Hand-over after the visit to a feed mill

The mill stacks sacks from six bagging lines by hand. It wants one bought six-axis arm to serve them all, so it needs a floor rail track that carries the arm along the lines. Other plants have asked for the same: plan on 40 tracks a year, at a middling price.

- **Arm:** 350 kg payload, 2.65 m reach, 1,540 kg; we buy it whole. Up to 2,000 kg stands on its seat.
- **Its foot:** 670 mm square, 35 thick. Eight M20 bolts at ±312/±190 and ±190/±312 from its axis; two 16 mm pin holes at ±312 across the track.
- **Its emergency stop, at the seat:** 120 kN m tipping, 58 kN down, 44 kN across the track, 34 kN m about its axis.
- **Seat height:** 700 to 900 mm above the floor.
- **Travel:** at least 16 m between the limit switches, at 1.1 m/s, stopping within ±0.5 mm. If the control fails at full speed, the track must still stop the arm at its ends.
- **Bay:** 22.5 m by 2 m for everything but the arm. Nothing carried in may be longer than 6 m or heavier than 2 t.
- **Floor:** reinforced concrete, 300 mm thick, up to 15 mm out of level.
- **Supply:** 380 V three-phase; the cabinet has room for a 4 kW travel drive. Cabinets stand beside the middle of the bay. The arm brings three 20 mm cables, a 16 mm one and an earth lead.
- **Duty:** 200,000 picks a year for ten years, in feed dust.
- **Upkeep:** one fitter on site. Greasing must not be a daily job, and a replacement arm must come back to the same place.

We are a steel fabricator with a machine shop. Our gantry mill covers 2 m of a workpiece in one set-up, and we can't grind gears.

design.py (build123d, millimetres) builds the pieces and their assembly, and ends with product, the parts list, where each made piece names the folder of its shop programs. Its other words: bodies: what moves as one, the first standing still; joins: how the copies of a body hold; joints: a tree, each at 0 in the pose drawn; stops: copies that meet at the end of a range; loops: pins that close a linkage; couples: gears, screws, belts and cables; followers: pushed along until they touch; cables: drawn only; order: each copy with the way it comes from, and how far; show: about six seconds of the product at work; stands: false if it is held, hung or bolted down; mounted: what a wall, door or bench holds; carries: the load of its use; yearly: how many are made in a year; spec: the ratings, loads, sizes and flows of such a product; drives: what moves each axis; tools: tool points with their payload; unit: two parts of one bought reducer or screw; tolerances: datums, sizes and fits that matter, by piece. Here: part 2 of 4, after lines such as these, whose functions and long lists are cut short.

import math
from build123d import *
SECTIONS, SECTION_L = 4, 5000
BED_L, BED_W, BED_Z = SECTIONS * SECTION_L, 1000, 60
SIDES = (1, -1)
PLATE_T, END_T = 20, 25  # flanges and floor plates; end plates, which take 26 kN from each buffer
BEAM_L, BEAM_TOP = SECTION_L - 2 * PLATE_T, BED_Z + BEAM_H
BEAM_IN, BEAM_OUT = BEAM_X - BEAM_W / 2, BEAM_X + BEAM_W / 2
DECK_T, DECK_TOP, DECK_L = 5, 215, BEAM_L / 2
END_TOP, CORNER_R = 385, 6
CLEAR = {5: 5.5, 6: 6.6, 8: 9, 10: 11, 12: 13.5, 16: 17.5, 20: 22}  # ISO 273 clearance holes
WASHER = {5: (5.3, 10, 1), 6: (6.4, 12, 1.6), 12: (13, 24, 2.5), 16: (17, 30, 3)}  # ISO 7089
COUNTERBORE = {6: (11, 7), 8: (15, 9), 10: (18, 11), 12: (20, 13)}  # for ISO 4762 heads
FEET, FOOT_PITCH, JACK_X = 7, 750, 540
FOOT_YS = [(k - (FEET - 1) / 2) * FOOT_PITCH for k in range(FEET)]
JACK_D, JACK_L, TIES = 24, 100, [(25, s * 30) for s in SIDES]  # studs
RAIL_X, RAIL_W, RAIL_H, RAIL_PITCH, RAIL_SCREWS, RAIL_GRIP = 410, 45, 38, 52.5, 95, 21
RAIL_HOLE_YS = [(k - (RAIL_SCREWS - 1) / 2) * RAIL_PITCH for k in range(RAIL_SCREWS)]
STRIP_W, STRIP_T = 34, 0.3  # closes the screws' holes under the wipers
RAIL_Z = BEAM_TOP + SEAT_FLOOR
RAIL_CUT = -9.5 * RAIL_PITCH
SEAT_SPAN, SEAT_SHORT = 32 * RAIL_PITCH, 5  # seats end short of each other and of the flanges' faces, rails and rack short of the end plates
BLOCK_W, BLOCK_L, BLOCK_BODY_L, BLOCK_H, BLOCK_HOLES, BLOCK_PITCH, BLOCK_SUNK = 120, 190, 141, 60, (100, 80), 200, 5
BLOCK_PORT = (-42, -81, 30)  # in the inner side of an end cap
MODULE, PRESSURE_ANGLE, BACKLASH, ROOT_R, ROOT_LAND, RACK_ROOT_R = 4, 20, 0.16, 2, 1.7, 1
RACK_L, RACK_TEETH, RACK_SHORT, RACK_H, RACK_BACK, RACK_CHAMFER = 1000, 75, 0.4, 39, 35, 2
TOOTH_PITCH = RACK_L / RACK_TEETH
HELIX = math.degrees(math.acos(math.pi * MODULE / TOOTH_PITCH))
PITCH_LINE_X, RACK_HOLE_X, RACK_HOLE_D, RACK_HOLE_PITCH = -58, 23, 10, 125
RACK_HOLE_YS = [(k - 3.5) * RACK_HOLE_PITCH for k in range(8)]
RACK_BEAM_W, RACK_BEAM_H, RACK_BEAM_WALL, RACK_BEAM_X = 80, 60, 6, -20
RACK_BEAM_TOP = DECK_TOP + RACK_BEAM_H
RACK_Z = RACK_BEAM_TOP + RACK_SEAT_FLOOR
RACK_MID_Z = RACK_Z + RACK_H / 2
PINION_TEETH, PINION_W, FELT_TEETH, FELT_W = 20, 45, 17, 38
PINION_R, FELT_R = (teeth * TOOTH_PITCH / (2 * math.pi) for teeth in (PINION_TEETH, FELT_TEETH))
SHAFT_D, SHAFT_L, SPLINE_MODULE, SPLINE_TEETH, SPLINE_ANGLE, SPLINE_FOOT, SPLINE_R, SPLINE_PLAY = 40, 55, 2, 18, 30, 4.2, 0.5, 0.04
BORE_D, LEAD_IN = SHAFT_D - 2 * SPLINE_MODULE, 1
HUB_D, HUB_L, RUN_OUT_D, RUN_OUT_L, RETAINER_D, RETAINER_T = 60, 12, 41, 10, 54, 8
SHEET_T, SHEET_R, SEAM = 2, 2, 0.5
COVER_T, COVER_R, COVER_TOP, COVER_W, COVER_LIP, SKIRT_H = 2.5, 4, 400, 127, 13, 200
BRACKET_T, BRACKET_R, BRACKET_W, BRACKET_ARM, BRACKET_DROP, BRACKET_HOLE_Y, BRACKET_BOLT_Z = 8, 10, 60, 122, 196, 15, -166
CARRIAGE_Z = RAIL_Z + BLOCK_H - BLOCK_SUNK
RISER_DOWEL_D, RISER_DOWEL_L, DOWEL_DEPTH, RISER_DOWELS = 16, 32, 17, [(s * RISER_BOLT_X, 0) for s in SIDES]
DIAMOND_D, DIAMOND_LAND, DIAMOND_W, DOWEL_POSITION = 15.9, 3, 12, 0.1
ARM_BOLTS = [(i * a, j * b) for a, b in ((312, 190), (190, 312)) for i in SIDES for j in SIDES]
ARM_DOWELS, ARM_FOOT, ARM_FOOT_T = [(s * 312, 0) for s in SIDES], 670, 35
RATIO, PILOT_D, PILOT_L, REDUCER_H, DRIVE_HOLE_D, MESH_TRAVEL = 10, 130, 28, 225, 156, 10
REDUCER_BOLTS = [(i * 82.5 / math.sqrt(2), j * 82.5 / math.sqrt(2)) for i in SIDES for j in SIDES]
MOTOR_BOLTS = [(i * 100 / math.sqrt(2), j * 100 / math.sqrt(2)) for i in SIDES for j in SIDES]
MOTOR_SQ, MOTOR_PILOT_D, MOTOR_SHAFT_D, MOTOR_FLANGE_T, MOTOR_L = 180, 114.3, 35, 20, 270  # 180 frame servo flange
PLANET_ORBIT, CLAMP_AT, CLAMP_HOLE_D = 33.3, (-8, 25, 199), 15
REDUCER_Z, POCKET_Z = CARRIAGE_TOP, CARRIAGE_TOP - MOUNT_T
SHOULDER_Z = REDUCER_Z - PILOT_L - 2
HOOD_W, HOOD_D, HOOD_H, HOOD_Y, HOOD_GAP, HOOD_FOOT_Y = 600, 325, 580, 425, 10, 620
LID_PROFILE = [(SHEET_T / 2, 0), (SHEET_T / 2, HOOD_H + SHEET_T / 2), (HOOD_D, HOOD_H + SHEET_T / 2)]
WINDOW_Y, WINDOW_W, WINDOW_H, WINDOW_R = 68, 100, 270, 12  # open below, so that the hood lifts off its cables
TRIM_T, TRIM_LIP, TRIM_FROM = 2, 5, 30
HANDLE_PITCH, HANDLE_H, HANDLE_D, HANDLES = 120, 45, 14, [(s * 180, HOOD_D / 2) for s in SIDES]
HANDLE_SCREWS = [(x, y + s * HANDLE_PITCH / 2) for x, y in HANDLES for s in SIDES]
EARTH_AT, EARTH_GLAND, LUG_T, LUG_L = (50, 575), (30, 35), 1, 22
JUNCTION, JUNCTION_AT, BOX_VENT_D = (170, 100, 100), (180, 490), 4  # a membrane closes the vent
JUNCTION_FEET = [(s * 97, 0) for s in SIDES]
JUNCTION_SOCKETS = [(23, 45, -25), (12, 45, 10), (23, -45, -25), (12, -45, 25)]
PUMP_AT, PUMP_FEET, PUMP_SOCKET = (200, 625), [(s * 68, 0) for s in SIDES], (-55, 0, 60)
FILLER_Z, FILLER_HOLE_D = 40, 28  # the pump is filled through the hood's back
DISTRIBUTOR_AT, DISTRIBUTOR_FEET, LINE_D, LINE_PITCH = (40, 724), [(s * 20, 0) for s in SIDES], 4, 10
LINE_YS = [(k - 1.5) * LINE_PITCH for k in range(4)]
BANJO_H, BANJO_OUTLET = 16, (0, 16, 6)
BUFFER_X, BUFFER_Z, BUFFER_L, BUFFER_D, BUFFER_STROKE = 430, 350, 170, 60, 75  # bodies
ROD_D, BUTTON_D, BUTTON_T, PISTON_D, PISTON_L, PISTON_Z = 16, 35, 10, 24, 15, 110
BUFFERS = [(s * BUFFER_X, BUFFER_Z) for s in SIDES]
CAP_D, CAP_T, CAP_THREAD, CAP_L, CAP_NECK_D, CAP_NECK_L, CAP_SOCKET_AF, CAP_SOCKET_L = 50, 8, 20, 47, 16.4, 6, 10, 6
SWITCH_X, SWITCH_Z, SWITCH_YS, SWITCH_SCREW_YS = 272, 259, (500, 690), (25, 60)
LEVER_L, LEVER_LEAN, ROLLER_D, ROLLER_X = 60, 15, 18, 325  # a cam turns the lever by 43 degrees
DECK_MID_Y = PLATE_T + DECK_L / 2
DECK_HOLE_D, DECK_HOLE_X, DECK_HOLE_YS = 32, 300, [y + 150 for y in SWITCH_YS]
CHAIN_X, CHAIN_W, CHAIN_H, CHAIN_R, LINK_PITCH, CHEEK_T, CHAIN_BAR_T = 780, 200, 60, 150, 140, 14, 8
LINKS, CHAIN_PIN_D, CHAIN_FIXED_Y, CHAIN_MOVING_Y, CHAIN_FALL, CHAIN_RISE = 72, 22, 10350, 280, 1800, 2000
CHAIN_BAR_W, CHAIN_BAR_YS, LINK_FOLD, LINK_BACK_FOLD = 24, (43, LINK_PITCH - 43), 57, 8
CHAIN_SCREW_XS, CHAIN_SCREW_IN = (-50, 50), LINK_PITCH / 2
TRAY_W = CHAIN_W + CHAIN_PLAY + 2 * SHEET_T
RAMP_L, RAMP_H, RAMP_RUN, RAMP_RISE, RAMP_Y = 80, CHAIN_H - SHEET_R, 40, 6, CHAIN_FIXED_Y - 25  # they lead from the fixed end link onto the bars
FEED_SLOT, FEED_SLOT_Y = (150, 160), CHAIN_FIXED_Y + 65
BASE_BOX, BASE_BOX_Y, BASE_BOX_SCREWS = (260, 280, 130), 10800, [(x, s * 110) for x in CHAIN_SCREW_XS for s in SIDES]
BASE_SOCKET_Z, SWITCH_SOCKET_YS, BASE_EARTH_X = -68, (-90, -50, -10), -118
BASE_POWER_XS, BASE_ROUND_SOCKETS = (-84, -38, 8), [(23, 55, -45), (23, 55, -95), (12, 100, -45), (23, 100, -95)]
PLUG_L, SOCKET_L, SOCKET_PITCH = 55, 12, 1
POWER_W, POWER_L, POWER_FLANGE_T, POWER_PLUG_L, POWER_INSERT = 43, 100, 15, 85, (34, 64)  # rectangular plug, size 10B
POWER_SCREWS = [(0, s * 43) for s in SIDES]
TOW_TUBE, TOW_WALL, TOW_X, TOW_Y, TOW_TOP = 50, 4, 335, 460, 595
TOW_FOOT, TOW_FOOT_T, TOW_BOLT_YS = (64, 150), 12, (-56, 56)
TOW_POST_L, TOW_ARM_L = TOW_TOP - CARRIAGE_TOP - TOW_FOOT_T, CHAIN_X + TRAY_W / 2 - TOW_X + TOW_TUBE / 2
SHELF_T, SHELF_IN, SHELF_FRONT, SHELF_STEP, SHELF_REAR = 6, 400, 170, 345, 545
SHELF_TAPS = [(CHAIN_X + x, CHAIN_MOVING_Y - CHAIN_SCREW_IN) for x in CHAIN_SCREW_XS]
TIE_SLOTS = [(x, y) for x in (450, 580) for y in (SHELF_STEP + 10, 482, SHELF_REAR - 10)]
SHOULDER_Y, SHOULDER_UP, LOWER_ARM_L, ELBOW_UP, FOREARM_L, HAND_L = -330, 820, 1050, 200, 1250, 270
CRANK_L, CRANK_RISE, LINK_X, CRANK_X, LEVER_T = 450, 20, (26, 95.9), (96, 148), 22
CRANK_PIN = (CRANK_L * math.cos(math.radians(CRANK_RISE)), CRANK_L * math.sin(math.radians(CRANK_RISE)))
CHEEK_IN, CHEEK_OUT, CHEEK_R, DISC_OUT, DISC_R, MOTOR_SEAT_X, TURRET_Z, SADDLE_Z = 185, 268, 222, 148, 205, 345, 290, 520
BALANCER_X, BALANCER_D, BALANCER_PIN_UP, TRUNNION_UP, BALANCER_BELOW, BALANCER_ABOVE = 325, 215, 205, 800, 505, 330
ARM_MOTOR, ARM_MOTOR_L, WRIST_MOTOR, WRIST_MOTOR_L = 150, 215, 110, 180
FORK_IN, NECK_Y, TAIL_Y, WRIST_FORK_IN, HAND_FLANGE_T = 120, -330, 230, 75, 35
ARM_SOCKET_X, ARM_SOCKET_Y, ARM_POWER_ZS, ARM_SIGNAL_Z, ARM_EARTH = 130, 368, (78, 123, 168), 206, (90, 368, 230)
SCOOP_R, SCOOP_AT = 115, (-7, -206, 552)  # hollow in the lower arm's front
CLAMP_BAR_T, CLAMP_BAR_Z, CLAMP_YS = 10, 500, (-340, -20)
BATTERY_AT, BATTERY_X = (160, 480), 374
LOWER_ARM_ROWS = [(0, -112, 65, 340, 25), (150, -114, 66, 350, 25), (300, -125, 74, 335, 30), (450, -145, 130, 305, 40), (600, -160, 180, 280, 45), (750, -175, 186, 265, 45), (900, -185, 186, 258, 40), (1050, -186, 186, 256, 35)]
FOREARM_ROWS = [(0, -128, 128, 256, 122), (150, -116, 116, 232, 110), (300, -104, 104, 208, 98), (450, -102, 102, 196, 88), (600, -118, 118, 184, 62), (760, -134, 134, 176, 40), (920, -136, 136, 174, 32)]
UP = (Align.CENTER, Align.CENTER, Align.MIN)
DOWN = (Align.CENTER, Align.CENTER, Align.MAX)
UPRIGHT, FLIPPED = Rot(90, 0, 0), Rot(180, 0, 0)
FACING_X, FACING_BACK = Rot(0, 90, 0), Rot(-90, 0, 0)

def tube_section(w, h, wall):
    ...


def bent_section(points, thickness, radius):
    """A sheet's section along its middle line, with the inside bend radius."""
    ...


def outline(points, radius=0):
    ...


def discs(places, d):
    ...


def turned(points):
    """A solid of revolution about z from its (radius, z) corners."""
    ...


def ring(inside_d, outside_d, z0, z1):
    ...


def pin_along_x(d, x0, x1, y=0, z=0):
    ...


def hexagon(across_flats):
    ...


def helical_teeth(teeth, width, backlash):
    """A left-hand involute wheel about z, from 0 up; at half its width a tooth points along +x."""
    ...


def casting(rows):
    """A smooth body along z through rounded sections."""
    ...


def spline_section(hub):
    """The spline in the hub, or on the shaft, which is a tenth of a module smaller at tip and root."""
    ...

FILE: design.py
def make_hood_lid():
    """Front and top of the hood."""
    with BuildPart() as lid:
        with BuildSketch(Plane.YZ):
            add(bent_section(LID_PROFILE, SHEET_T, SHEET_R))
        extrude(amount=HOOD_W / 2, both=True)
        with Locations(*HANDLE_SCREWS):
            Hole(CLEAR[6] / 2)
    return lid.part


# ================================================================ tow bracket
def make_tow_foot():
    with BuildPart() as foot:
        with BuildSketch():
            RectangleRounded(*TOW_FOOT, CORNER_R)
            add(discs([(0, y) for y in TOW_BOLT_YS], CLEAR[12]), mode=Mode.SUBTRACT)
        extrude(amount=TOW_FOOT_T)
    return foot.part


def mitred_tube(length):
    """A square tube along y from 0; its far end is mitred and longest at +z."""
    with BuildPart() as tube:
        with BuildSketch(Plane.XZ):
            add(tube_section(TOW_TUBE, TOW_TUBE, TOW_WALL))
        extrude(amount=-length)
        split(bisect_by=Plane((0, length - TOW_TUBE / 2, 0), z_dir=(0, -1, 1)))
    return tube.part


def make_tow_post():
    return mitred_tube(TOW_POST_L)


def make_tow_arm():
    return mitred_tube(TOW_ARM_L)


def make_tow_shelf():
    """Takes the chain's moving end; the cables are tied to it."""
    near, far = CHAIN_X - TRAY_W / 2, CHAIN_X + TRAY_W / 2
    with BuildPart() as shelf:
        with BuildSketch():
            add(outline([(SHELF_IN, SHELF_STEP), (near, SHELF_STEP), (near, SHELF_FRONT), (far, SHELF_FRONT), (far, SHELF_REAR), (SHELF_IN, SHELF_REAR)], WINDOW_R))
            with Locations(*TIE_SLOTS):
                SlotOverall(3 * SHELF_T, SHELF_T, mode=Mode.SUBTRACT)
            add(discs(SHELF_TAPS, 6), mode=Mode.SUBTRACT)
        extrude(amount=SHELF_T)
    return shelf.part


# ================================================================ standard parts
def headed(d, length, head, socket_af, socket_depth):
    top = max(z for _, z in head)
    with BuildPart() as screw:
        add(turned([(0, -length), (d / 2 - 0.6, -length), (d / 2, 0.6 - length), *head, (0, top)]))
        with BuildSketch(Plane.XY.offset(top)):
            add(hexagon(socket_af))
        extrude(amount=-socket_depth, mode=Mode.SUBTRACT)
    return screw.part


def make_cap_screw(d, length):
    across, key = {5: (8.5, 4), 6: (10, 5), 8: (13, 6), 10: (16, 8), 12: (18, 10), 16: (24, 14), 20: (30, 17)}[d]
    return headed(d, length, [(d / 2, 0), (across / 2, 0), (across / 2, 0.9 * d), (0.44 * across, d)], key, 0.55 * d)


def make_button_screw(d, length):
    across, key = {5: (9.5, 3), 6: (10.5, 4)}[d]
    return headed(d, length, [(d / 2, 0), (across / 2, 0), (across / 2, 0.08 * d), (0.45 * across, 0.22 * d), (0.6 * key, 0.55 * d)], key, 0.35 * d)


def make_countersunk_screw(d, length):
    return headed(d, length, [(d / 2, -0.62 * d), (1.12 * d, 0)], 0.625 * d, 0.44 * d)


def make_nut(d):
    across, height = {6: (10, 5.2), 10: (16, 8.4), 16: (24, 14.8)}[d]
    with BuildPart() as nut:
        extrude(hexagon(across), height)
        Hole(d / 2)
    return nut.part


def make_lock_nut():
    with BuildPart() as nut:
        add(make_nut(6))
        add(turned([(3, 5.2), (4.7, 5.2), (4, 7), (3, 7)]))
    return nut.part


def make_washer(d):
    inside, outside, thickness = WASHER[d]
    return ring(inside, outside, 0, thickness)


def make_hex_screw(d, length):
    across, height = {10: (16, 6.4), 16: (24, 10), 24: (36, 15)}[d]
    with BuildPart() as screw:
        extrude(hexagon(across), height)
        add(turned([(0, -length), (d / 2 - 0.6, -length), (d / 2, 0.6 - length), (d / 2, 0), (0, 0)]))
    return screw.part


def make_stud(d, length):
    return turned([(0, -length), (d / 2 - 0.6, -length), (d / 2, 0.6 - length), (d / 2, -0.6), (d / 2 - 0.6, 0), (0, 0)])


def make_dowel(d, length):
    lead = d / 10
    return turned([(0, 0), (d / 2 - lead, 0), (d / 2, lead), (d / 2, length - lead), (d / 2 - lead, length), (0, length)])


def make_diamond_pin():
    """Its head bears on two lands, which lie along y."""
    half = [(DIAMOND_LAND / 2, -DIAMOND_D / 2), (DIAMOND_W / 2, 0), (DIAMOND_LAND / 2, DIAMOND_D / 2)]
    with BuildPart() as pin:
        extrude(outline(half + [(-x, -y) for x, y in half]), RISER_DOWEL_L)
        add(make_dowel(DIAMOND_D, RISER_DOWEL_L), mode=Mode.INTERSECT)
        add(make_dowel(RISER_DOWEL_D, DOWEL_DEPTH))
    return pin.part


# The anchor's 200 of length in the concrete, and their mass, are left off
def make_anchor():
    """Resin anchor with its washer and nut; z = 0 is the top of what it holds."""
    with BuildPart() as anchor:
        add(turned([(0, -PLATE_T), (8, -PLATE_T), (8, 0), (15, 0), (15, 3), (8, 3), (8, 34), (6.5, 36), (0, 36)]))
        with BuildSketch(Plane.XY.offset(3)):
            add(hexagon(24))
        extrude(amount=14)
    return anchor.part


def make_tube_plug(w, h, wall):
    """Ribbed insert for a box section; z = 0 is the tube's end."""
    with BuildPart() as plug:
        with BuildSketch():
            RectangleRounded(w, h, 2 * wall)
        extrude(amount=3)
        with BuildSketch():
            RectangleRounded(w - 2 * wall, h - 2 * wall, wall)
            RectangleRounded(w - 2 * wall - 4, h - 2 * wall - 4, 1, mode=Mode.SUBTRACT)
        extrude(amount=-14)
    return plug.part


def make_hole_plug():
    """Closes the way to the motor's clamp screw."""
    r = CLAMP_HOLE_D / 2
    return turned([(r - 1.5, -8), (r - 0.5, -8), (r, -7), (r, 0), (r + 2, 0), (r + 2, 1), (0, 1.5), (0, 0), (r - 1.5, 0)])


def make_earth_lug():
    """Ring lug; its barrel points along -y."""
    with BuildPart() as lug:
        with BuildSketch():
            Circle(6)
            Rectangle(6, LUG_L, align=(Align.CENTER, Align.MAX))
            Circle(WASHER[6][0] / 2, mode=Mode.SUBTRACT)
        extrude(amount=LUG_T)
        with Locations((0, 6 - LUG_L, 3.5)):
            Cylinder(3.2, 12, rotation=(90, 0, 0))
    return lug.part


def edge_trim(w, h):
    """Rubber U strip round an opening; z = 0 is a face of the sheet."""
    with BuildPart() as trim:
        with BuildSketch(Plane.XY.offset(-TRIM_T)):
            RectangleRounded(w + 2 * TRIM_LIP, h + 2 * TRIM_LIP, WINDOW_R + TRIM_LIP)
            RectangleRounded(w - 2 * TRIM_T, h - 2 * TRIM_T, WINDOW_R - TRIM_T, mode=Mode.SUBTRACT)
        extrude(amount=SHEET_T + 2 * TRIM_T)
        with BuildSketch():
            Rectangle(2 * w, 2 * h)
            RectangleRounded(w, h, WINDOW_R, mode=Mode.SUBTRACT)
        extrude(amount=SHEET_T, mode=Mode.SUBTRACT)
    return trim.part


def make_slot_trim():
    return edge_trim(*FEED_SLOT)


def make_window_trim():
    with BuildPart() as trim:
        add(edge_trim(WINDOW_W, 2 * WINDOW_H))
        split(bisect_by=Plane((0, TRIM_FROM, 0), z_dir=(0, 1, 0)))
    return trim.part


def make_handle():
    """Bow handle along y, tapped in both feet."""
    with BuildPart() as handle:
        with BuildLine(Plane.YZ) as bow:
            FilletPolyline(*[(s * HANDLE_PITCH / 2, z) for s, z in ((-1, 0), (-1, HANDLE_H), (1, HANDLE_H), (1, 0))], radius=22)
        with BuildSketch():
            add(discs([(0, -HANDLE_PITCH / 2)], HANDLE_D))
        sweep(path=bow.line)
        with GridLocations(0, HANDLE_PITCH, 1, 2):
            Cylinder(6 / 2, 14, align=UP, mode=Mode.SUBTRACT)
    return handle.part


# ================================================================ bought units of the track
def rail_section(play=0, top=RAIL_H):
    half = [(RAIL_W / 2 - LEAD_IN, 0), (RAIL_W / 2, LEAD_IN), (RAIL_W / 2, 11), (17, 16), (17, 22), (RAIL_W / 2, 27), (RAIL_W / 2, 33), (18, top)]
    half = [(x + play, z + play * (z > 30)) for x, z in half]
    return outline(half + [(-x, z) for x, z in half[::-1]])


def rail_length(y0, y1):
    with BuildPart() as rail:
        with BuildSketch(Plane.XZ.offset(-y1)):
            add(rail_section())
        extrude(amount=y1 - y0)
        with Locations(*[(0, y, RAIL_H) for y in RAIL_HOLE_YS if y0 < y < y1]):
            CounterBoreHole(14 / 2, COUNTERBORE[12][0] / 2, RAIL_H - RAIL_GRIP)
    return rail.part


def make_rail():
    return rail_length(-SECTION_L / 2, SECTION_L / 2)


def make_long_end_rail():
    return rail_length(RAIL_CUT + SEAT_SHORT, SECTION_L / 2)


def make_short_end_rail():
    return rail_length(-SECTION_L / 2, RAIL_CUT - SEAT_SHORT)


def make_rail_strip():
    with BuildPart() as strip:
        Box(STRIP_W, BED_L - 2 * SEAT_SHORT, STRIP_T, align=UP)
    return strip.part


def rack_length(y0, y1):
    """Right-hand helical rack; x = 0 is its pitch line, and at half its height a gap lies on y = 0."""
    slope = math.tan(math.radians(PRESSURE_ANGLE)) / math.cos(math.radians(HELIX))
    shear, root = math.tan(math.radians(HELIX)), 1.25 * MODULE
    gaps = [k * TOOTH_PITCH + shear * RACK_H / 2 for k in range(round(y0 / TOOTH_PITCH) - 2, round(y1 / TOOTH_PITCH) + 3)]
    flanks = [(x, y + side * (TOOTH_PITCH / 4 - x * slope)) for y in gaps for x, side in ((-MODULE, -1), (root, -1), (root, 1), (-MODULE, 1))]
    with BuildPart() as rack:
        with BuildSketch() as side_view:
            add(outline(flanks + [(RACK_BACK, flanks[-1][1]), (RACK_BACK, flanks[0][1])]))
            fillet(side_view.vertices().group_by(Axis.X)[1], RACK_ROOT_R)
        extrude(amount=RACK_H * math.hypot(1, shear), dir=Vector(0, -shear, 1).normalized())
        with Locations((0, (y0 + y1) / 2)):
            Box(4 * RACK_H, y1 - y0 - RACK_SHORT, 4 * RACK_H, mode=Mode.INTERSECT)
        chamfer(rack.faces().sort_by(Axis.X)[-1].edges().filter_by(Axis.Y), RACK_CHAMFER)
        with Locations(*[(RACK_HOLE_X, y, RACK_H) for y in RACK_HOLE_YS if y0 < y < y1]):
            CounterBoreHole(RACK_HOLE_D / 2, COUNTERBORE[8][0] / 2, COUNTERBORE[8][1])
    return rack.part


def make_rack():
    return rack_length(-RACK_L / 2, RACK_L / 2)


def make_near_end_rack():
    return rack_length(SEAT_SHORT, RACK_L / 2)


def make_far_end_rack():
    return rack_length(-RACK_L / 2, -SEAT_SHORT)


def make_runner_block():
    """Long flanged roller block with end caps and wipers; z = 0 is the rail's seat."""
    with BuildPart() as block:
        with Locations((0, 0, BLOCK_H)):
            Box(BLOCK_W, BLOCK_BODY_L, 22, align=DOWN)
            Box(86, BLOCK_BODY_L, BLOCK_H - 9.5, align=DOWN)
        with Locations((0, 0, 10)):
            Box(84, BLOCK_L - 6, BLOCK_H - 11, align=UP)
            Box(80, BLOCK_L, BLOCK_H - 16, align=UP)
        add(pin_along_x(6, BLOCK_PORT[0], BLOCK_PORT[0] + 10, *BLOCK_PORT[1:]), mode=Mode.SUBTRACT)
        with BuildSketch(Plane.XZ):
            add(rail_section(0.05, RAIL_H + STRIP_T))
        extrude(amount=BLOCK_L, both=True, mode=Mode.SUBTRACT)
        with GridLocations(*BLOCK_HOLES, 2, 2):
            Hole(12 / 2)
    return block.part


def make_buffer():
    """The button sinks into its nose, which is the hard stop."""
    r, rod, piston, button = BUFFER_D / 2, ROD_D / 2 + 0.05, PISTON_D / 2 + 0.05, BUTTON_D / 2 + 1
    bottom, top, floor = PISTON_Z - BUFFER_STROKE - 2, PISTON_Z + PISTON_L, BUFFER_L - BUTTON_T
    return turned([(CAP_THREAD / 2, 0), (r, 0), (r, BUFFER_L - 2), (r - 2, BUFFER_L), (button, BUFFER_L), (button, floor), (rod, floor), (rod, top), (piston, top), (piston, bottom), (0, bottom), (0, 28), (CAP_THREAD / 2, 28)])


def make_buffer_plunger():
    tip, top = BUFFER_L + BUFFER_STROKE, PISTON_Z + PISTON_L
    return turned([(0, PISTON_Z), (PISTON_D / 2, PISTON_Z), (PISTON_D / 2, top), (ROD_D / 2, top), (ROD_D / 2, tip - BUTTON_T), (BUTTON_D / 2, tip - BUTTON_T), (BUTTON_D / 2, tip), (0, tip)])


def make_reducer_housing():
    """Output housing; z = 0 is its flange face."""
    with BuildPart() as housing:
        with BuildSketch():
            RectangleRounded(142, 142, 10)
            add(discs(REDUCER_BOLTS, 12), mode=Mode.SUBTRACT)
        extrude(amount=22)
        add(turned([(0, -PILOT_L), (PILOT_D / 2 - 1, -PILOT_L), (PILOT_D / 2 - 0.02, 1 - PILOT_L), (PILOT_D / 2 - 0.02, 0), (70, 0), (70, 62), (0, 62)]))
        add(turned([(0, -PILOT_L), (25.1, -PILOT_L), (25.1, -16), (45, -16), (45, 4), (40, 4), (40, 34), (45, 34), (45, 54), (60, 54), (60, 62), (0, 62)]), mode=Mode.SUBTRACT)
    return housing.part


def make_reducer_ring():
    return ring(120, 138, 62, 118)


def make_reducer_adapter():
    with BuildPart() as adapter:
        add(turned([(0, 118), (70, 118), (70, 150), (80, 170), (0, 170)]))
        with BuildSketch(Plane.XY.offset(170)):
            RectangleRounded(MOTOR_SQ, MOTOR_SQ, 14)
        extrude(amount=REDUCER_H - 170)
        add(turned([(0, 118), (30, 118), (30, 126), (37.5, 126), (37.5, 142), (42, 142), (42, REDUCER_H - 6), (MOTOR_PILOT_D / 2, REDUCER_H - 6), (MOTOR_PILOT_D / 2, REDUCER_H), (0, REDUCER_H)]), mode=Mode.SUBTRACT)
        with Locations(*[(x, y, REDUCER_H) for x, y in MOTOR_BOLTS]):
            Hole(12 / 2, 26)
        add(pin_along_x(CLAMP_HOLE_D, -MOTOR_SQ, 0, *CLAMP_AT[1:]), mode=Mode.SUBTRACT)
    return adapter.part


def make_reducer_output():
    """Planet carrier with its three pins and the splined shaft."""
    shoulder, end = SHOULDER_Z - REDUCER_Z, SHOULDER_Z - REDUCER_Z - SHAFT_L
    r, neck = SHAFT_D / 2, shoulder - RUN_OUT_L + LEAD_IN
    with BuildPart() as carrier:
        with BuildSketch(Plane.XY.offset(end)):
            add(spline_section(False))
        extrude(amount=neck - end)
        add(turned([(0, end), (r - 2 * LEAD_IN, end), (r, end + 2 * LEAD_IN), (r, neck), (0, neck)]), mode=Mode.INTERSECT)
        add(turned([(0, neck), (r, neck), (r, shoulder), (24.97, shoulder), (24.97, 54.05), (30, 54.05), (30, 56), (52, 56), (52, 72), (0, 72)]))
        with Locations((0, 0, end)):
            Cylinder(16 / 2, 38, align=UP, mode=Mode.SUBTRACT)
        with Locations((0, 0, 72)):
            with PolarLocations(PLANET_ORBIT, 3):
                Cylinder(9, 40, align=UP)
    return carrier.part


def make_reducer_planet():
    return ring(18, 52.8, 72, 108)


def make_reducer_sun():
    """Sun pinion with the slit clamp hub for the motor's shaft."""
    r = MOTOR_SHAFT_D / 2
    with BuildPart() as sun:
        add(turned([(0, 73), (6.6, 73), (6.6, 114), (22.47, 114), (22.47, 142.05), (26, 142.05), (26, 186), (34, 186), (34, 212), (r, 212), (r, 145), (0, 145)]))
        with Locations((0, 0, 160)):
            Box(2, 40, 60, align=(Align.CENTER, Align.MIN, Align.MIN), mode=Mode.SUBTRACT)
        for d, x0, x1 in ((14, -40, CLAMP_AT[0]), (CLEAR[8], CLAMP_AT[0], 0), (8, 0, 40)):
            add(pin_along_x(d, x0, x1, *CLAMP_AT[1:]), mode=Mode.SUBTRACT)
    return sun.part


def make_bearing(bore, outside, width):
    a, b, step = bore / 2, outside / 2, (outside - bore) / 8
    face = [(a + step, 0), (a + step, 0.8), (b - step, 0.8), (b - step, 0)]
    return turned([(a, 0), *face, (b, 0), (b, width), *[(r, width - z) for r, z in face[::-1]], (a, width)])


MOTOR_SOCKETS = [(23, MOTOR_SQ / 2, 190), (23, 55, MOTOR_L + 22)]


def make_servo_case():
    """Flange, frame, end shield and encoder cap; z = 0 is the flange face."""
    with BuildPart() as case:
        with BuildSketch():
            RectangleRounded(MOTOR_SQ, MOTOR_SQ, 14)
            add(discs(MOTOR_BOLTS, CLEAR[12]), mode=Mode.SUBTRACT)
        extrude(amount=MOTOR_FLANGE_T)
        with BuildSketch(Plane.XY.offset(MOTOR_FLANGE_T)):
            RegularPolygon(MOTOR_SQ / 2 - 3, 8, major_radius=False, rotation=22.5)
        extrude(amount=MOTOR_L - MOTOR_FLANGE_T)
        add(turned([(0, -4), (MOTOR_PILOT_D / 2 - 0.02, -4), (MOTOR_PILOT_D / 2 - 0.02, 0), (55, 0), (55, MOTOR_L + 40), (50, MOTOR_L + 45), (0, MOTOR_L + 45)]))
        for d, x, z in MOTOR_SOCKETS:
            add(pin_along_x(d + 8, 40, x, 0, z))
            add(pin_along_x(d, x, x + SOCKET_L, 0, z))
        add(turned([(0, -4), (20.2, -4), (20.2, 4), (40, 4), (40, 22), (78, 22), (78, 192), (40, 192), (40, 210), (72, 210), (72, 262), (20.2, 262), (20.2, MOTOR_L), (48, MOTOR_L), (48, MOTOR_L + 40), (0, MOTOR_L + 40)]), mode=Mode.SUBTRACT)
    return case.part


def make_servo_stator():
    return turned([(56, 30), (72, 30), (72, 48), (78, 48), (78, 166), (72, 166), (72, 184), (56, 184), (56, 166), (50, 166), (50, 48), (56, 48)])


def make_servo_rotor():
    r = MOTOR_SHAFT_D / 2
    return turned([(0, -79), (r - LEAD_IN, -79), (r, LEAD_IN - 79), (r, -4), (19.97, -4), (19.97, 22.05), (25, 22.05), (25, 48), (49, 48), (49, 166), (25, 166), (25, 191.95), (19.97, 191.95), (19.97, 262), (6, 262), (6, MOTOR_L + 25), (0, MOTOR_L + 25)])


def make_servo_brake():
    return turned([(20.2, 216), (62, 216), (62, 228), (72, 228), (72, 262), (20.2, 262)])


def make_servo_encoder():
    return ring(12.2, 70, MOTOR_L, MOTOR_L + 30)


def make_felt_gear():
    with BuildPart() as gear:
        add(helical_teeth(FELT_TEETH, FELT_W, 2 * BACKLASH))
        Hole(12.1 / 2)
    return gear.part


FELT_DROP, GREASE_WAY_D = CARRIAGE_Z - RACK_MID_Z - FELT_W / 2, 3
GREASE_OUTLET_Z = -FELT_DROP - FELT_W / 2


def make_felt_spindle():
    """Hollow, fed from above through the carriage plate; a cross hole lets the grease into the felt. z = 0 is the plate's underside."""
    low, r, floor = -FELT_DROP - FELT_W - 0.1, GREASE_WAY_D / 2, GREASE_OUTLET_Z - GREASE_WAY_D
    with BuildPart() as spindle:
        add(turned([(0, low - 5), (15, low - 5), (15, low), (6, low), (6, 0.1 - FELT_DROP), (12, 0.1 - FELT_DROP), (12, 0), (5, 0), (5, 16), (r, 16), (r, floor), (0, floor)]))
        add(pin_along_x(GREASE_WAY_D, -FELT_R, FELT_R, 0, GREASE_OUTLET_Z), mode=Mode.SUBTRACT)
    return spindle.part


def make_grease_elbow(d):
    """Banjo fitting with its hollow bolt; its outlet points along +y."""
    _, reach, height = BANJO_OUTLET
    with BuildPart() as elbow:
        Cylinder(d / 2, 8, align=DOWN)
        Cylinder(d / 2 + 3, 2 * height, align=UP)
        with BuildSketch(Plane.XY.offset(2 * height)):
            add(hexagon(d + 4))
        extrude(amount=BANJO_H - 2 * height)
        with Locations((0, reach / 2, height)):
            Cylinder(3.2, reach, rotation=(90, 0, 0))
    return elbow.part


def make_grease_pump():
    with BuildPart() as pump:
        with BuildSketch():
            RectangleRounded(156, 40, 6)
            add(discs(PUMP_FEET, CLEAR[6]), mode=Mode.SUBTRACT)
        extrude(amount=4)
        with BuildSketch():
            RectangleRounded(110, 110, 14)
        extrude(amount=100)
        add(turned([(0, 100), (48, 100), (48, 250), (52, 250), (52, 266), (0, 272)]))
        add(pin_along_x(12, PUMP_SOCKET[0], PUMP_SOCKET[0] - SOCKET_L, *PUMP_SOCKET[1:]))
        add(pin_along_x(12, -55, -70, 35, 25))
        with Locations((0, 55, FILLER_Z)):
            add(turned([(0, 0), (7, 0), (7, 48), (2.5, 50), (2.5, 54), (3.3, 56), (2, 60), (0, 60)]), rotation=(-90, 0, 0))
    return pump.part


def make_distributor():
    with BuildPart() as block:
        Box(60, 40, 30, align=UP)
        for y in LINE_YS:
            add(pin_along_x(6.4, -40, 40, y, 3.5))
        with Locations(*[(0, s * 10, 30) for s in SIDES]):
            Cylinder(4, 10, align=UP)
        with Locations(*DISTRIBUTOR_FEET):
            Hole(CLEAR[6] / 2)
    return block.part


def make_junction_box():
    length, width, height = JUNCTION
    with BuildPart() as box:
        with BuildSketch():
            RectangleRounded(length + 44, 30, 4)
            add(discs(JUNCTION_FEET, CLEAR[6]), mode=Mode.SUBTRACT)
        extrude(amount=4)
        with BuildSketch():
            RectangleRounded(length, width, 6)
        extrude(amount=height)
        with Locations((0, 0, 3)):
            Box(length - 8, width - 8, height - 6, align=UP, mode=Mode.SUBTRACT)
        for d, x, y in JUNCTION_SOCKETS:
            with Locations((x, y, height)):
                Cylinder(d / 2, SOCKET_L, align=UP)
        add(pin_along_x(10, -length / 2 - 8, -length / 2, *EARTH_GLAND))
        add(pin_along_x(BOX_VENT_D, -length, 0, 0, height / 2), mode=Mode.SUBTRACT)
    return box.part


def make_terminal_row():
    with BuildPart() as row:
        Box(140, 35, 7.5, align=UP)
        with Locations((0, 0, 7.5)):
            with GridLocations(10, 0, 12, 1):
                Box(9, 50, 38, align=UP)
    return row.part


def power_insert(play=0):
    """One corner is cut off as a key."""
    with BuildSketch() as insert:
        Rectangle(*[size + play for size in POWER_INSERT])
        chamfer(insert.vertices().sort_by_distance(POWER_INSERT)[0], 6)
    return insert.sketch


def power_socket():
    """Frame of a rectangular socket; z = 0 is the wall that carries it."""
    with BuildPart() as frame:
        with BuildSketch():
            RectangleRounded(POWER_W, POWER_L, 4)
            add(power_insert(0.4), mode=Mode.SUBTRACT)
            add(discs(POWER_SCREWS, 5), mode=Mode.SUBTRACT)
        extrude(amount=SOCKET_L)
    return frame.part


def make_power_plug():
    """Screwed hood with its insert and cable gland; z = 0 is the wall behind its socket."""
    with BuildPart() as plug:
        with BuildSketch(Plane.XY.offset(SOCKET_L)):
            RectangleRounded(POWER_W, POWER_L, 4)
            add(discs(POWER_SCREWS, CLEAR[5]), mode=Mode.SUBTRACT)
        extrude(amount=POWER_FLANGE_T)
        with BuildSketch(Plane.XY.offset(SOCKET_L)):
            RectangleRounded(POWER_W, 73, 6)
        extrude(amount=50)
        add(turned([(0, SOCKET_L), (17, SOCKET_L), (17, POWER_PLUG_L - 6), (12, POWER_PLUG_L), (0, POWER_PLUG_L)]))
        with BuildSketch(Plane.XY.offset(SOCKET_L)):
            add(power_insert())
        extrude(amount=2 - SOCKET_L)
        chamfer(plug.faces().sort_by(Axis.Z)[0].edges(), LEAD_IN)
    return plug.part


BASE_POWER = [Pos(x, -BASE_BOX[1] / 2, BASE_SOCKET_Z) * UPRIGHT for x in BASE_POWER_XS]
ARM_POWER = [Pos(ARM_SOCKET_X, ARM_SOCKET_Y, z) * FACING_X for z in ARM_POWER_ZS]


def make_connector_box():
    """Hangs under the tray, z = 0 is its top; the sockets on its +x side take the cables from the cabinets."""
    width, length, height = BASE_BOX
    with BuildPart() as box:
        with BuildSketch():
            RectangleRounded(width, length, 6)
        extrude(amount=-height)
        with Locations((0, 0, -14)):
            Box(width - 8, length - 8, height - 17, align=DOWN, mode=Mode.SUBTRACT)
        with Locations(*BASE_BOX_SCREWS):
            Hole(6 / 2, 12)
        with Locations(*BASE_POWER, *[Pos(width / 2, x, BASE_SOCKET_Z) * Rot(0, 0, 90) * UPRIGHT for x in BASE_POWER_XS]):
            add(power_socket())
        for d, x, z in BASE_ROUND_SOCKETS:
            with Locations((x, -length / 2, z)):
                Cylinder(d / 2, SOCKET_L, rotation=(90, 0, 0), align=UP)
            add(pin_along_x(23, width / 2, width / 2 + SOCKET_L, x, z))
        for y in SWITCH_SOCKET_YS:
            add(pin_along_x(12, -width / 2, -width / 2 - SOCKET_L, y, BASE_SOCKET_Z))
        for side in SIDES:
            with Locations((BASE_EARTH_X, side * length / 2, BASE_SOCKET_Z)):
                Cylinder(5, 8, rotation=(-side * 90, 0, 0), align=UP)
        add(pin_along_x(BOX_VENT_D, -width, 0, length / 4, BASE_SOCKET_Z), mode=Mode.SUBTRACT)
    return box.part


def make_plug(d):
    """Keyed round plug with its coupling nut; z = 0 is the foot of its socket."""
    r = d / 2
    return turned([(r, 0), (r + 2.5, 0), (r + 2.5, 20), (r + 1, 22), (r + 1, PLUG_L - 14), (max(0.7 * r, 6), PLUG_L), (0, PLUG_L), (0, SOCKET_L + 1), (r, SOCKET_L + 1)])


def make_grommet():
    r = DECK_HOLE_D / 2
    return turned([(r - 4, -3), (r - 1, -3), (r + 1.5, 0), (r, 0), (r, DECK_T), (r + 4, DECK_T), (r + 4, DECK_T + 3), (r - 4, DECK_T + 3)])


def make_limit_switch():
    """Its origin lies on the lever's axis, in its mounting face; the cable leaves along +y."""
    with BuildPart() as switch:
        with BuildSketch(Plane.YZ):
            with Locations((28, 0)):
                RectangleRounded(92, 38, 4)
        extrude(amount=40)
        with Locations((20, 80, 0)):
            Cylinder(8, 14, rotation=(90, 0, 0))
        add(pin_along_x(8.1, 15, 40), mode=Mode.SUBTRACT)
        for y in SWITCH_SCREW_YS:
            add(pin_along_x(5, 0, 12, y), mode=Mode.SUBTRACT)
    return switch.part


def make_switch_lever():
    reach = ROLLER_X - SWITCH_X
    with BuildPart() as lever:
        add(pin_along_x(8, 15.1, reach - 5))
        add(pin_along_x(16, 40.1, reach - 5))
        with Locations((reach - 7.5, 0, LEVER_L / 2)):
            Box(3, 9, LEVER_L)
        add(pin_along_x(9, reach - 9, reach, 0, LEVER_L))
        add(pin_along_x(ROLLER_D, reach - 4, reach + 4, 0, LEVER_L))
    return lever.part

def chain_link(inner, pin_ys):
    """A link along +y from its rear pin. Inner side plates carry the pins, outer ones the eyes; an end link has a foot in place of crossbars."""
    inside, lap, web = CHAIN_W / 2 - CHEEK_T, CHEEK_T / 2, LINK_PITCH - CHAIN_H - 1
    with BuildPart() as link:
        for side in SIDES:
            with BuildSketch(Plane.YZ.offset(side * (inside if inner else inside + lap + 0.1))):
                with Locations(*[((y + LINK_PITCH / 2) / 2, 0) for y in pin_ys]):
                    Rectangle(LINK_PITCH / 2, CHAIN_H)
                add(discs([(y, 0) for y in pin_ys], CHAIN_H))
            extrude(amount=side * (lap - 0.1))
            with Locations((side * (inside + lap), LINK_PITCH / 2)):
                Box(CHEEK_T, web, CHAIN_H)
            for y in pin_ys:
                if inner:
                    add(pin_along_x(CHAIN_PIN_D, side * inside, side * (CHAIN_W / 2 - 1), y))
                else:
                    add(pin_along_x(CHAIN_PIN_D + 0.2, side * inside, side * CHAIN_W, y), mode=Mode.SUBTRACT)
        if len(pin_ys) == 2:
            with Locations(*[(0, y, s * (CHAIN_H / 2 - CHAIN_BAR_T)) for y in CHAIN_BAR_YS for s in SIDES]):
                Box(2 * inside, CHAIN_BAR_W, CHAIN_BAR_T)
        else:
            with Locations((0, LINK_PITCH / 2, (CHAIN_H - CHAIN_BAR_T) / 2 * (1 if inner else -1))):
                Box(2 * inside, web, CHAIN_BAR_T)
                with Locations(*[(x, 0) for x in CHAIN_SCREW_XS]):
                    Hole(CLEAR[6] / 2)
    return link.part


def make_inner_link():
    return chain_link(True, (0, LINK_PITCH))


def make_outer_link():
    return chain_link(False, (0, LINK_PITCH))


def make_fixed_end_link():
    """Its tail is ramped for the upper run, which slides back onto it."""
    tail, under = (CHAIN_H + 1) / 2, -CHAIN_H / 2
    with BuildPart() as link:
        add(chain_link(True, (LINK_PITCH,)))
        with BuildSketch(Plane.YZ):
            add(outline([(tail, under), (tail + RAMP_RUN, under), (tail, under + RAMP_RISE)]))
        extrude(amount=CHAIN_W, both=True, mode=Mode.SUBTRACT)
    return link.part


def make_moving_end_link():
    return chain_link(False, (0,))


# ================================================================ the arm; each link about its own joint
def make_arm_base():
    with BuildPart() as base:
        with BuildSketch() as foot:
            Rectangle(ARM_FOOT, ARM_FOOT)
            chamfer(foot.vertices(), 85)
            fillet(foot.vertices(), 70)
        extrude(amount=ARM_FOOT_T)
        add(turned([(0, 0), (318, 0), (318, 42), (300, 85), (250, 170), (232, 196), (222, 200), (0, 200)]))
        for angle, reach in [(a + k, 385) for a in range(45, 360, 90) for k in (-6, 6)] + [(a + k, 338) for a in range(0, 360, 90) for k in (-19, 19)]:
            with BuildSketch(Plane.XZ.rotated((0, 0, angle))):
                add(outline([(200, 20), (reach, 20), (reach, 45), (236, 198), (200, 198)]))
            extrude(amount=9, both=True)
        # Seat of the swing stop in front, connector housing behind, lifting eyes at the sides.
        with Locations((0, -255, ARM_FOOT_T)):
            Box(150, 110, 105, align=UP)
            with GridLocations(110, 0, 2, 1):
                with Locations((0, -48)):
                    Cylinder(24, 100, align=UP)
        with BuildSketch(Plane.XZ.offset(-240)):
            with Locations((0, ARM_FOOT_T)):
                RectangleRounded(2 * ARM_SOCKET_X, ARM_EARTH[2] - ARM_FOOT_T, 12, align=(Align.CENTER, Align.MIN))
        extrude(amount=-180)
        with Locations(*ARM_POWER):
            add(power_socket())
        add(pin_along_x(23, ARM_SOCKET_X, ARM_SOCKET_X + SOCKET_L, ARM_SOCKET_Y, ARM_SIGNAL_Z))
        with Locations(ARM_EARTH):
            Hole(6 / 2, 12)
        for side in SIDES:
            with Locations((side * 290, 0, 105)):
                Box(60, 50, 60)
            with Locations((side * 345, 0, 105)):
                Torus(32, 10, rotation=(90, 0, 0))
        with Locations(*[(x, y, ARM_FOOT_T) for x, y in ARM_BOLTS]):
            Hole(CLEAR[20] / 2)
        with Locations(*ARM_DOWELS):
            Cylinder(RISER_DOWEL_D / 2, 22, align=UP, mode=Mode.SUBTRACT)
    return base.part


def make_swing_reducer():
    return turned([(0, 200), (222, 200), (222, 270), (205, 274), (205, TURRET_Z - 0.1), (99.9, TURRET_Z - 0.1), (99.9, TURRET_Z + 40), (0, TURRET_Z + 40)])


STOP_XS, STOP_Y, STOP_Z = (-68, -2), -490, SADDLE_Z + 20
SWING_MOTOR_AT = (-80, 170, SADDLE_Z - 60)


def make_turret():
    with BuildPart() as turret:
        with BuildSketch(Plane.YZ) as side_view:
            with BuildLine():
                crown = CenterArc((SHOULDER_Y, SHOULDER_UP), CHEEK_R, 50, 138)
                FilletPolyline(crown @ 1, (-508, 500), (-440, 345), (-300, TURRET_Z), (280, TURRET_Z), (280, 560), (130, 700), crown @ 0, radius=45)
            make_face()
        extrude(amount=CHEEK_OUT, both=True)
        fillet([e for side in (0, -1) for e in turret.faces().sort_by(Axis.X)[side].edges()], 16)
        # The saddle between the cheeks, and the two facets of the chin.
        with BuildSketch(Plane.XZ):
            with Locations((0, SADDLE_Z + 400)):
                RectangleRounded(2 * CHEEK_IN, 800, 70)
        extrude(amount=700, both=True, mode=Mode.SUBTRACT)
        for side in SIDES:
            apex, inner, outer = Vector(side * 240, -512, 520), Vector(side * 110, -455, 365), Vector(side * CHEEK_OUT, -300, 300)
            normal = (inner - apex).cross(outer - apex)
            with BuildSketch(Plane(apex, z_dir=normal * (1 if normal.Z < 0 else -1))):
                Circle(500)
            extrude(amount=200, mode=Mode.SUBTRACT)
        with BuildSketch(Plane.XZ.offset(250)):
            with Locations((0, 428)):
                RectangleRounded(84, 52, 12)
        extrude(amount=300, mode=Mode.SUBTRACT)
        for side in SIDES:
            with Locations(Plane((0, SHOULDER_Y, SHOULDER_UP), z_dir=(side, 0, 0))):
                add(turned([(0, CHEEK_IN + 5), (212, CHEEK_IN + 5), (212, CHEEK_OUT + 10), (208, CHEEK_OUT + 14), (160, CHEEK_OUT + 14), (156, CHEEK_OUT + 22), (0, CHEEK_OUT + 22)]))
            with BuildSketch(Plane.YZ.offset(side * CHEEK_OUT)):
                with Locations((SHOULDER_Y, SHOULDER_UP)):
                    RectangleRounded(ARM_MOTOR + 14, ARM_MOTOR + 14, 22)
            extrude(amount=side * (MOTOR_SEAT_X - CHEEK_OUT))
            add(pin_along_x(76, side * (CHEEK_IN + 20), side * (BALANCER_X - 26), SHOULDER_Y, SHOULDER_UP + BALANCER_PIN_UP))
            add(pin_along_x(40, side * CHEEK_OUT, side * (BALANCER_X + 30), SHOULDER_Y, SHOULDER_UP + BALANCER_PIN_UP))
            # Bar for the cable clamps, and the holes for a lifting bracket.
            with BuildSketch(Plane.YZ.offset(side * CHEEK_OUT)):
                with Locations((sum(CLAMP_YS) / 2, CLAMP_BAR_Z)):
                    RectangleRounded(CLAMP_YS[1] - CLAMP_YS[0] + 140, 34, 5)
            extrude(amount=side * CLAMP_BAR_T)
            for y in (-294, -213):
                add(pin_along_x(16, side * (CHEEK_OUT - 20), side * CHEEK_OUT, y, 382), mode=Mode.SUBTRACT)
        # Two plugged bosses on the left cheek, and the swing reducer's grease nipple.
        with Locations(*[Pos(-220, SHOULDER_Y, SHOULDER_UP) * Rot(angle, 0, 0) for angle in (93, 104)]):
            Cylinder(12, CHEEK_R + 5, align=UP)
        with Locations(Pos(0, -365, 320) * Rot(158, 0, 0)):
            add(turned([(0, 0), (12, 0), (12, 10), (5, 10), (5, 22), (0, 24)]))
        # Swing stop, seats of the shoulder's bumpers, battery box.
        with BuildSketch(Plane.XY.offset(238)):
            with Locations((0, -262)):
                RectangleRounded(170, 50, 8)
        extrude(amount=60)
        with BuildSketch(Plane.XZ.offset(280)):
            add(discs([(s * 40, 256) for s in SIDES], 18))
        extrude(amount=15)
        with Locations(*[(x, STOP_Y, SADDLE_Z - 5) for x in STOP_XS]):
            Box(58, 50, 52, align=(Align.CENTER, Align.MIN, Align.MIN))
        with BuildSketch(Plane.YZ.offset(CHEEK_OUT - 5)):
            with Locations(BATTERY_AT):
                RectangleRounded(170, 150, 14)
        extrude(amount=BATTERY_X - CHEEK_OUT + 5)
        with BuildSketch(Plane.YZ.offset(BATTERY_X)):
            with Locations(BATTERY_AT):
                RectangleRounded(158, 138, 10)
        extrude(amount=4)
        with BuildSketch(Plane.YZ.offset(BATTERY_X)):
            with Locations(BATTERY_AT):
                with GridLocations(132, 112, 2, 2):
                    Circle(5)
        extrude(amount=9)
        with Locations((0, 0, TURRET_Z)):
            Cylinder(100, 41, align=UP, mode=Mode.SUBTRACT)
        with Locations(SWING_MOTOR_AT):
            with Locations((0, -20)):
                Box(ARM_MOTOR + 10, ARM_MOTOR + 50, 200, align=UP, mode=Mode.SUBTRACT)
    return turret.part


def make_shoulder_reducer():
    """The part of it that shows between cheek and link, with its output hub; z points inward."""
    return turned([(0, 0), (192, 0), (192, CHEEK_IN - DISC_OUT - 0.1), (79.9, CHEEK_IN - DISC_OUT - 0.1), (79.9, CHEEK_IN - DISC_OUT + 25), (0, CHEEK_IN - DISC_OUT + 25)])


def make_arm_motor(size, length):
    with BuildPart() as motor:
        with BuildSketch():
            RectangleRounded(size, size, size / 12)
        extrude(amount=size / 8)
        with BuildSketch() as frame:
            Rectangle(size - 4, size - 4)
            chamfer(frame.vertices(), size / 6)
        extrude(amount=length)
        with Locations(*[(0, -size / 2, z) for z in (0.22 * length, 0.88 * length)]):
            Cylinder(size / 10, size / 2, rotation=(90, 0, 0))
    return motor.part


def make_encoder_cap(size):
    with BuildPart() as cap:
        add(turned([(0, 0), (0.47 * size, 0), (0.47 * size, 0.1 * size), (0.4 * size, 0.15 * size), (0.3 * size, 0.15 * size), (0.28 * size, 0.33 * size), (0.24 * size, 0.36 * size), (0, 0.36 * size)]))
    return cap.part


def make_arm_screw_head():
    with BuildPart() as head:
        Cylinder(10, 12, align=UP)
        with BuildSketch(Plane.XY.offset(12)):
            add(hexagon(10))
        extrude(amount=-7, mode=Mode.SUBTRACT)
    return head.part


def make_arm_bumper():
    return turned([(0, 0), (23, 0), (23, 12), (17, 22), (0, 24)])


def make_arm_clamp():
    with BuildPart() as clamp:
        with BuildSketch():
            RectangleRounded(22, 70, 4)
        extrude(amount=22)
        with GridLocations(0, 46, 1, 2):
            with Locations((0, 0, 22)):
                Hole(4.5, 5)
    return clamp.part


def make_cable_guide():
    """Half hoop under the lower arm, between the shoulder's discs."""
    with BuildPart() as guide:
        with Locations(Plane.YZ):
            add(ring(196, 236, 5, 55))
        fillet(guide.edges().filter_by(GeomType.CIRCLE), 6)
        split(bisect_by=Plane.XY, keep=Keep.BOTTOM)
    return guide.part


def make_lower_arm():
    """Along z from the shoulder. It starts on the left, beside the crank, and ends in the elbow's fork."""
    _, x0, x1, depth, _ = LOWER_ARM_ROWS[0]
    with BuildPart() as arm:
        add(casting(LOWER_ARM_ROWS))
        add(pin_along_x(depth + 24, -DISC_OUT + 20, x1 + 6))
        Box(2 * DISC_R, 2 * DISC_R, DISC_R, align=DOWN, mode=Mode.SUBTRACT)
        with Locations(Plane.YZ.offset(-DISC_OUT)):
            add(turned([(0, 0), (DISC_R, 0), (DISC_R, 20), (DISC_R - 10, 28), (158, 28), (130, 50), (116, 103), (0, 103)]))
        with BuildSketch(Plane.YZ.offset(28 - DISC_OUT)):
            with PolarLocations(178, 9, start_angle=190, angular_range=180):
                Circle(7)
        extrude(amount=-8, mode=Mode.SUBTRACT)
        with BuildSketch(Plane.YZ.offset(x0 + 22)):
            add(outline([(-120, -95), (-215, -85), (-215, 70), (-200, 165), (-120, 185)], 10))
        extrude(amount=x1 - x0 - 30)
        with BuildSketch(Plane.XZ.offset(160)):
            with Locations(((x0 + x1) / 2, 132)):
                RectangleRounded(124, 114, 12)
        extrude(amount=62)
        with BuildSketch(Plane(SCOOP_AT, x_dir=(1, 0, 0), z_dir=(0, -1, 0))):
            SlotCenterPoint((0, LOWER_ARM_L / 4), (0, 0), 2 * SCOOP_R)
            split(bisect_by=Plane.YZ)
        revolve(axis=Axis(SCOOP_AT, (0, 0, 1)), mode=Mode.SUBTRACT)
        add(pin_along_x(LOWER_ARM_ROWS[-1][3] + 14, -192, 192, 0, LOWER_ARM_L))
        with BuildSketch(Plane.YZ):
            add(outline([(y, LOWER_ARM_L + z) for y, z in ((-300, 200), (-300, -200), (-20, -200), (160, -470), (300, -470), (300, 200))], 40))
        extrude(amount=FORK_IN, both=True, mode=Mode.SUBTRACT)
        add(pin_along_x(90, -FORK_IN - 5, FORK_IN + 5, 0, LOWER_ARM_L))
        for side in SIDES:
            add(pin_along_x(150, side * 180, side * 202, 0, LOWER_ARM_L))
            add(pin_along_x(110, side * 150, side * (BALANCER_X - BALANCER_D / 2 - 8.1), 0, TRUNNION_UP))
            add(pin_along_x(50, side * 150, side * (BALANCER_X - 50), 0, TRUNNION_UP))
        add(pin_along_x(160, -DISC_OUT, 26 - DISC_OUT), mode=Mode.SUBTRACT)
        add(pin_along_x(150, -40, x1 + 10), mode=Mode.SUBTRACT)
    return arm.part


def crank_web(hub_r):
    """Side view of a lever from a hub at the origin to the link's pin."""
    with BuildSketch() as web:
        with Locations(Rot(0, 0, CRANK_RISE)):
            add(outline([(0, -hub_r), (CRANK_L, -52), (CRANK_L, 52), (0, hub_r)]))
        add(discs([CRANK_PIN], 110))
    return web.sketch


def make_elbow_crank():
    x0, x1 = CRANK_X
    with BuildPart() as crank:
        with Locations(Plane.YZ.offset(x0)):
            add(turned([(0, -16), (DISC_R - 30, -16), (DISC_R - 22, 10), (DISC_R, 24), (DISC_R, x1 - x0), (0, x1 - x0)]))
        with BuildSketch(Plane.YZ.offset(x0)):
            add(crank_web(110))
            with Locations((-40, 205)):
                RectangleRounded(90, 110, 8)
        extrude(amount=x1 - x0 - 6)
        add(pin_along_x(50, LINK_X[0] - 4, x0, *CRANK_PIN))
        add(pin_along_x(76, LINK_X[0] - 12, LINK_X[0] - 0.1, *CRANK_PIN))
        add(pin_along_x(160, x1 - 26, x1), mode=Mode.SUBTRACT)
    return crank.part


def make_parallel_link():
    x0, x1 = LINK_X
    with BuildPart() as link:
        add(casting([(z, x0 + 6, x1 - 6, depth, 20) for z, depth in ((0, 56), (LOWER_ARM_L / 2, 72), (LOWER_ARM_L, 56))]))
        for z in (0, LOWER_ARM_L):
            add(pin_along_x(104, x0, x1, 0, z))
            add(pin_along_x(50.1, x0, x1, 0, z), mode=Mode.SUBTRACT)
    return link.part


WRIST_MOTORS = [(-62, ELBOW_UP + 65), (62, ELBOW_UP + 65), (-62, ELBOW_UP - 60)]


def make_elbow_casing():
    with BuildPart() as casing:
        with Locations(Plane((0, 0, ELBOW_UP), z_dir=(0, 1, 0))):
            add(turned([(0, NECK_Y), (142, NECK_Y), (142, NECK_Y + 30), (134, NECK_Y + 45), (142, -120), (160, 0), (176, 110), (180, TAIL_Y - 14), (170, TAIL_Y), (0, TAIL_Y)]))
        for side in SIDES:
            with BuildSketch(Plane.YZ.offset(side * (FORK_IN - 0.1))):
                Circle(155)
                add(outline([(0, 155), (300, 215), (300, 0), (0, 0)]))
            extrude(amount=side * 80, mode=Mode.SUBTRACT)
        with BuildSketch(Plane.YZ):
            Circle(120)
            add(outline([(-118, 20), (118, -20), (200, ELBOW_UP - 60), (-230, ELBOW_UP - 60)]))
        extrude(amount=FORK_IN - 0.1, both=True)
        for x in (LINK_X[0] - LEVER_T - 0.1, CRANK_X[0]):
            with BuildSketch(Plane.YZ.offset(x)):
                add(crank_web(90))
            extrude(amount=LEVER_T)
        add(pin_along_x(50, LINK_X[0] - 4, CRANK_X[0], *CRANK_PIN))
        add(pin_along_x(90.1, -FORK_IN, FORK_IN), mode=Mode.SUBTRACT)
        with Locations((0, NECK_Y, ELBOW_UP)):
            Cylinder(80, 122, rotation=(90, 0, 0), mode=Mode.SUBTRACT)
    return casing.part


def make_forearm():
    """Along z from the casing's neck to the wrist's fork."""
    length = FOREARM_L + NECK_Y
    with BuildPart() as forearm:
        add(casting([(z + 1, *rest) for z, *rest in FOREARM_ROWS[:-1]] + FOREARM_ROWS[-1:]))
        add(turned([(0, -60), (79.9, -60), (79.9, 0.1), (140, 0.1), (140, 26), (0, 26)]))
        add(pin_along_x(170, -134, 134, 0, length))
        with BuildSketch(Plane.XZ):
            with Locations((0, length)):
                RectangleRounded(2 * WRIST_FORK_IN, 330, 25)
        extrude(amount=200, both=True, mode=Mode.SUBTRACT)
        for side in SIDES:
            add(pin_along_x(130, side * 130, side * 146, 0, length))
        add(pin_along_x(70, -WRIST_FORK_IN - 5, WRIST_FORK_IN + 5, 0, length))
    return forearm.part


def make_wrist():
    nose = HAND_L - HAND_FLANGE_T
    with BuildPart() as wrist:
        add(pin_along_x(200, 0.1 - WRIST_FORK_IN, WRIST_FORK_IN - 0.1))
        add(turned([(0, 0), (72, 0), (72, 150), (84, 185), (108, 212), (108, nose - 0.1), (50, nose - 0.1), (50, nose - 31), (0, nose - 31)]))
        add(pin_along_x(70.1, -WRIST_FORK_IN, WRIST_FORK_IN), mode=Mode.SUBTRACT)
    return wrist.part


def make_tool_flange():
    """ISO 9409-1-160-6-M10, with its 100 H7 recess and 10 H7 pin hole; z = 0 is its face."""
    with BuildPart() as flange:
        add(turned([(0, -HAND_FLANGE_T - 30), (49.9, -HAND_FLANGE_T - 30), (49.9, -HAND_FLANGE_T), (115, -HAND_FLANGE_T), (115, -14), (100, -10), (100, 0), (50 + LEAD_IN, 0), (50, -LEAD_IN), (50, -8), (0, -8)]))
        with PolarLocations(80, 6, start_angle=30):
            Hole(10 / 2, 18)
        with Locations((80, 0)):
            Hole(10 / 2, 12)
    return flange.part


def make_balancer():
    """Spring cylinder along z, about its trunnion; the trunnion's bosses lie along x, and -x faces the lower arm."""
    r = BALANCER_D / 2
    with BuildPart() as cylinder:
        add(turned([(15.1, -BALANCER_BELOW - 6), (32, -BALANCER_BELOW - 6), (32, -BALANCER_BELOW), (r - 3, -BALANCER_BELOW), (r, 3 - BALANCER_BELOW), (r, BALANCER_ABOVE - 12), (r - 12, BALANCER_ABOVE), (22, BALANCER_ABOVE), (22, BALANCER_ABOVE - 10), (0, BALANCER_ABOVE - 10), (0, 0), (15.1, 0)]))
        add(ring(BALANCER_D - 20, BALANCER_D + 12, -55, 55))
        for side in SIDES:
            add(pin_along_x(90, side * 60, side * (r + 8)))
            add(pin_along_x(50.1, side * 48, side * (r + 9)), mode=Mode.SUBTRACT)
        with Locations((0, 0, 8 - BALANCER_BELOW)):
            with PolarLocations(r - 20, 4, start_angle=45):
                Hole(7, 10)
            with PolarLocations(24, 6):
                Hole(4, 15)
        for z in (-440, -165):
            add(pin_along_x(22, -60, -r - 20, 0, z))
    return cylinder.part


def make_balancer_rod():
    with BuildPart() as rod:
        add(pin_along_x(100, -25.9, 25.9))
        with Locations((0, 0, 35)):
            Cylinder(22, 35, align=UP)
            Cylinder(15, 480, align=UP)
        add(pin_along_x(40.1, -30, 30), mode=Mode.SUBTRACT)
        with BuildSketch(Plane.YZ):
            with PolarLocations(37, 6):
                Circle(5)
        extrude(amount=31)
    return rod.part


# ================================================================ where the copies stand
def outward(side, x, y, z):
    """On the right as drawn; on the left turned half round."""
    return Pos(side * x, y, z) * Rot(0, 0, 90 - 90 * side)


def on(place, points, z=0):
    return [place * Pos(x, y, z) for x, y in points]


SECTION_YS = [(k + 0.5) * SECTION_L for k in range(SECTIONS)]
FOOT_PLACES = [(s, y + dy) for y in SECTION_YS for s in SIDES for dy in FOOT_YS]
FLOOR_PLATES = [outward(s, JACK_X, y, 0) for s, y in FOOT_PLACES]
TIE_PLACES = [p for foot in FLOOR_PLATES for p in on(foot, TIES, BED_Z)]
SEATS = [outward(s, RAIL_X, y, BEAM_TOP) for y in SECTION_YS for s in SIDES]
RAIL_LINES = [outward(s, RAIL_X, BED_L / 2, RAIL_Z) for s in SIDES]
RAILS = [line * Pos(0, k * SECTION_L - BED_L / 2 - RAIL_CUT) for k in range(SECTIONS + 1) for line in RAIL_LINES]
RACK_SEATS = [Pos(RACK_BEAM_X, y + RACK_L / 2, RACK_BEAM_TOP) for y in range(0, BED_L, RACK_L)]
RACKS = [Pos(PITCH_LINE_X, y, RACK_Z) for y in range(0, BED_L + 1, RACK_L)]  # the middle of a rack bridges each splice
SPLICES = [Pos(0, k * SECTION_L, 0) * UPRIGHT for k in range(1, SECTIONS)]
ENDS = [UPRIGHT, Pos(0, BED_L, 0) * Rot(0, 0, 180) * UPRIGHT]
BUFFER_PLACES = [p * FLIPPED for end in ENDS for p in on(end, BUFFERS)]
EDGES = [outward(s, BEAM_OUT + BRACKET_T + COVER_T, y, COVER_TOP) for y in SECTION_YS for s in SIDES]
END_DECKS = [Pos(0, DECK_MID_Y, DECK_TOP - DECK_T), Pos(0, BED_L - DECK_MID_Y, DECK_TOP) * FLIPPED]
SWITCHES = [(1, SWITCH_YS[0]), (-1, BED_L - SWITCH_YS[0]), (-1, BED_L - SWITCH_YS[1])]  # near limit, far limit, home
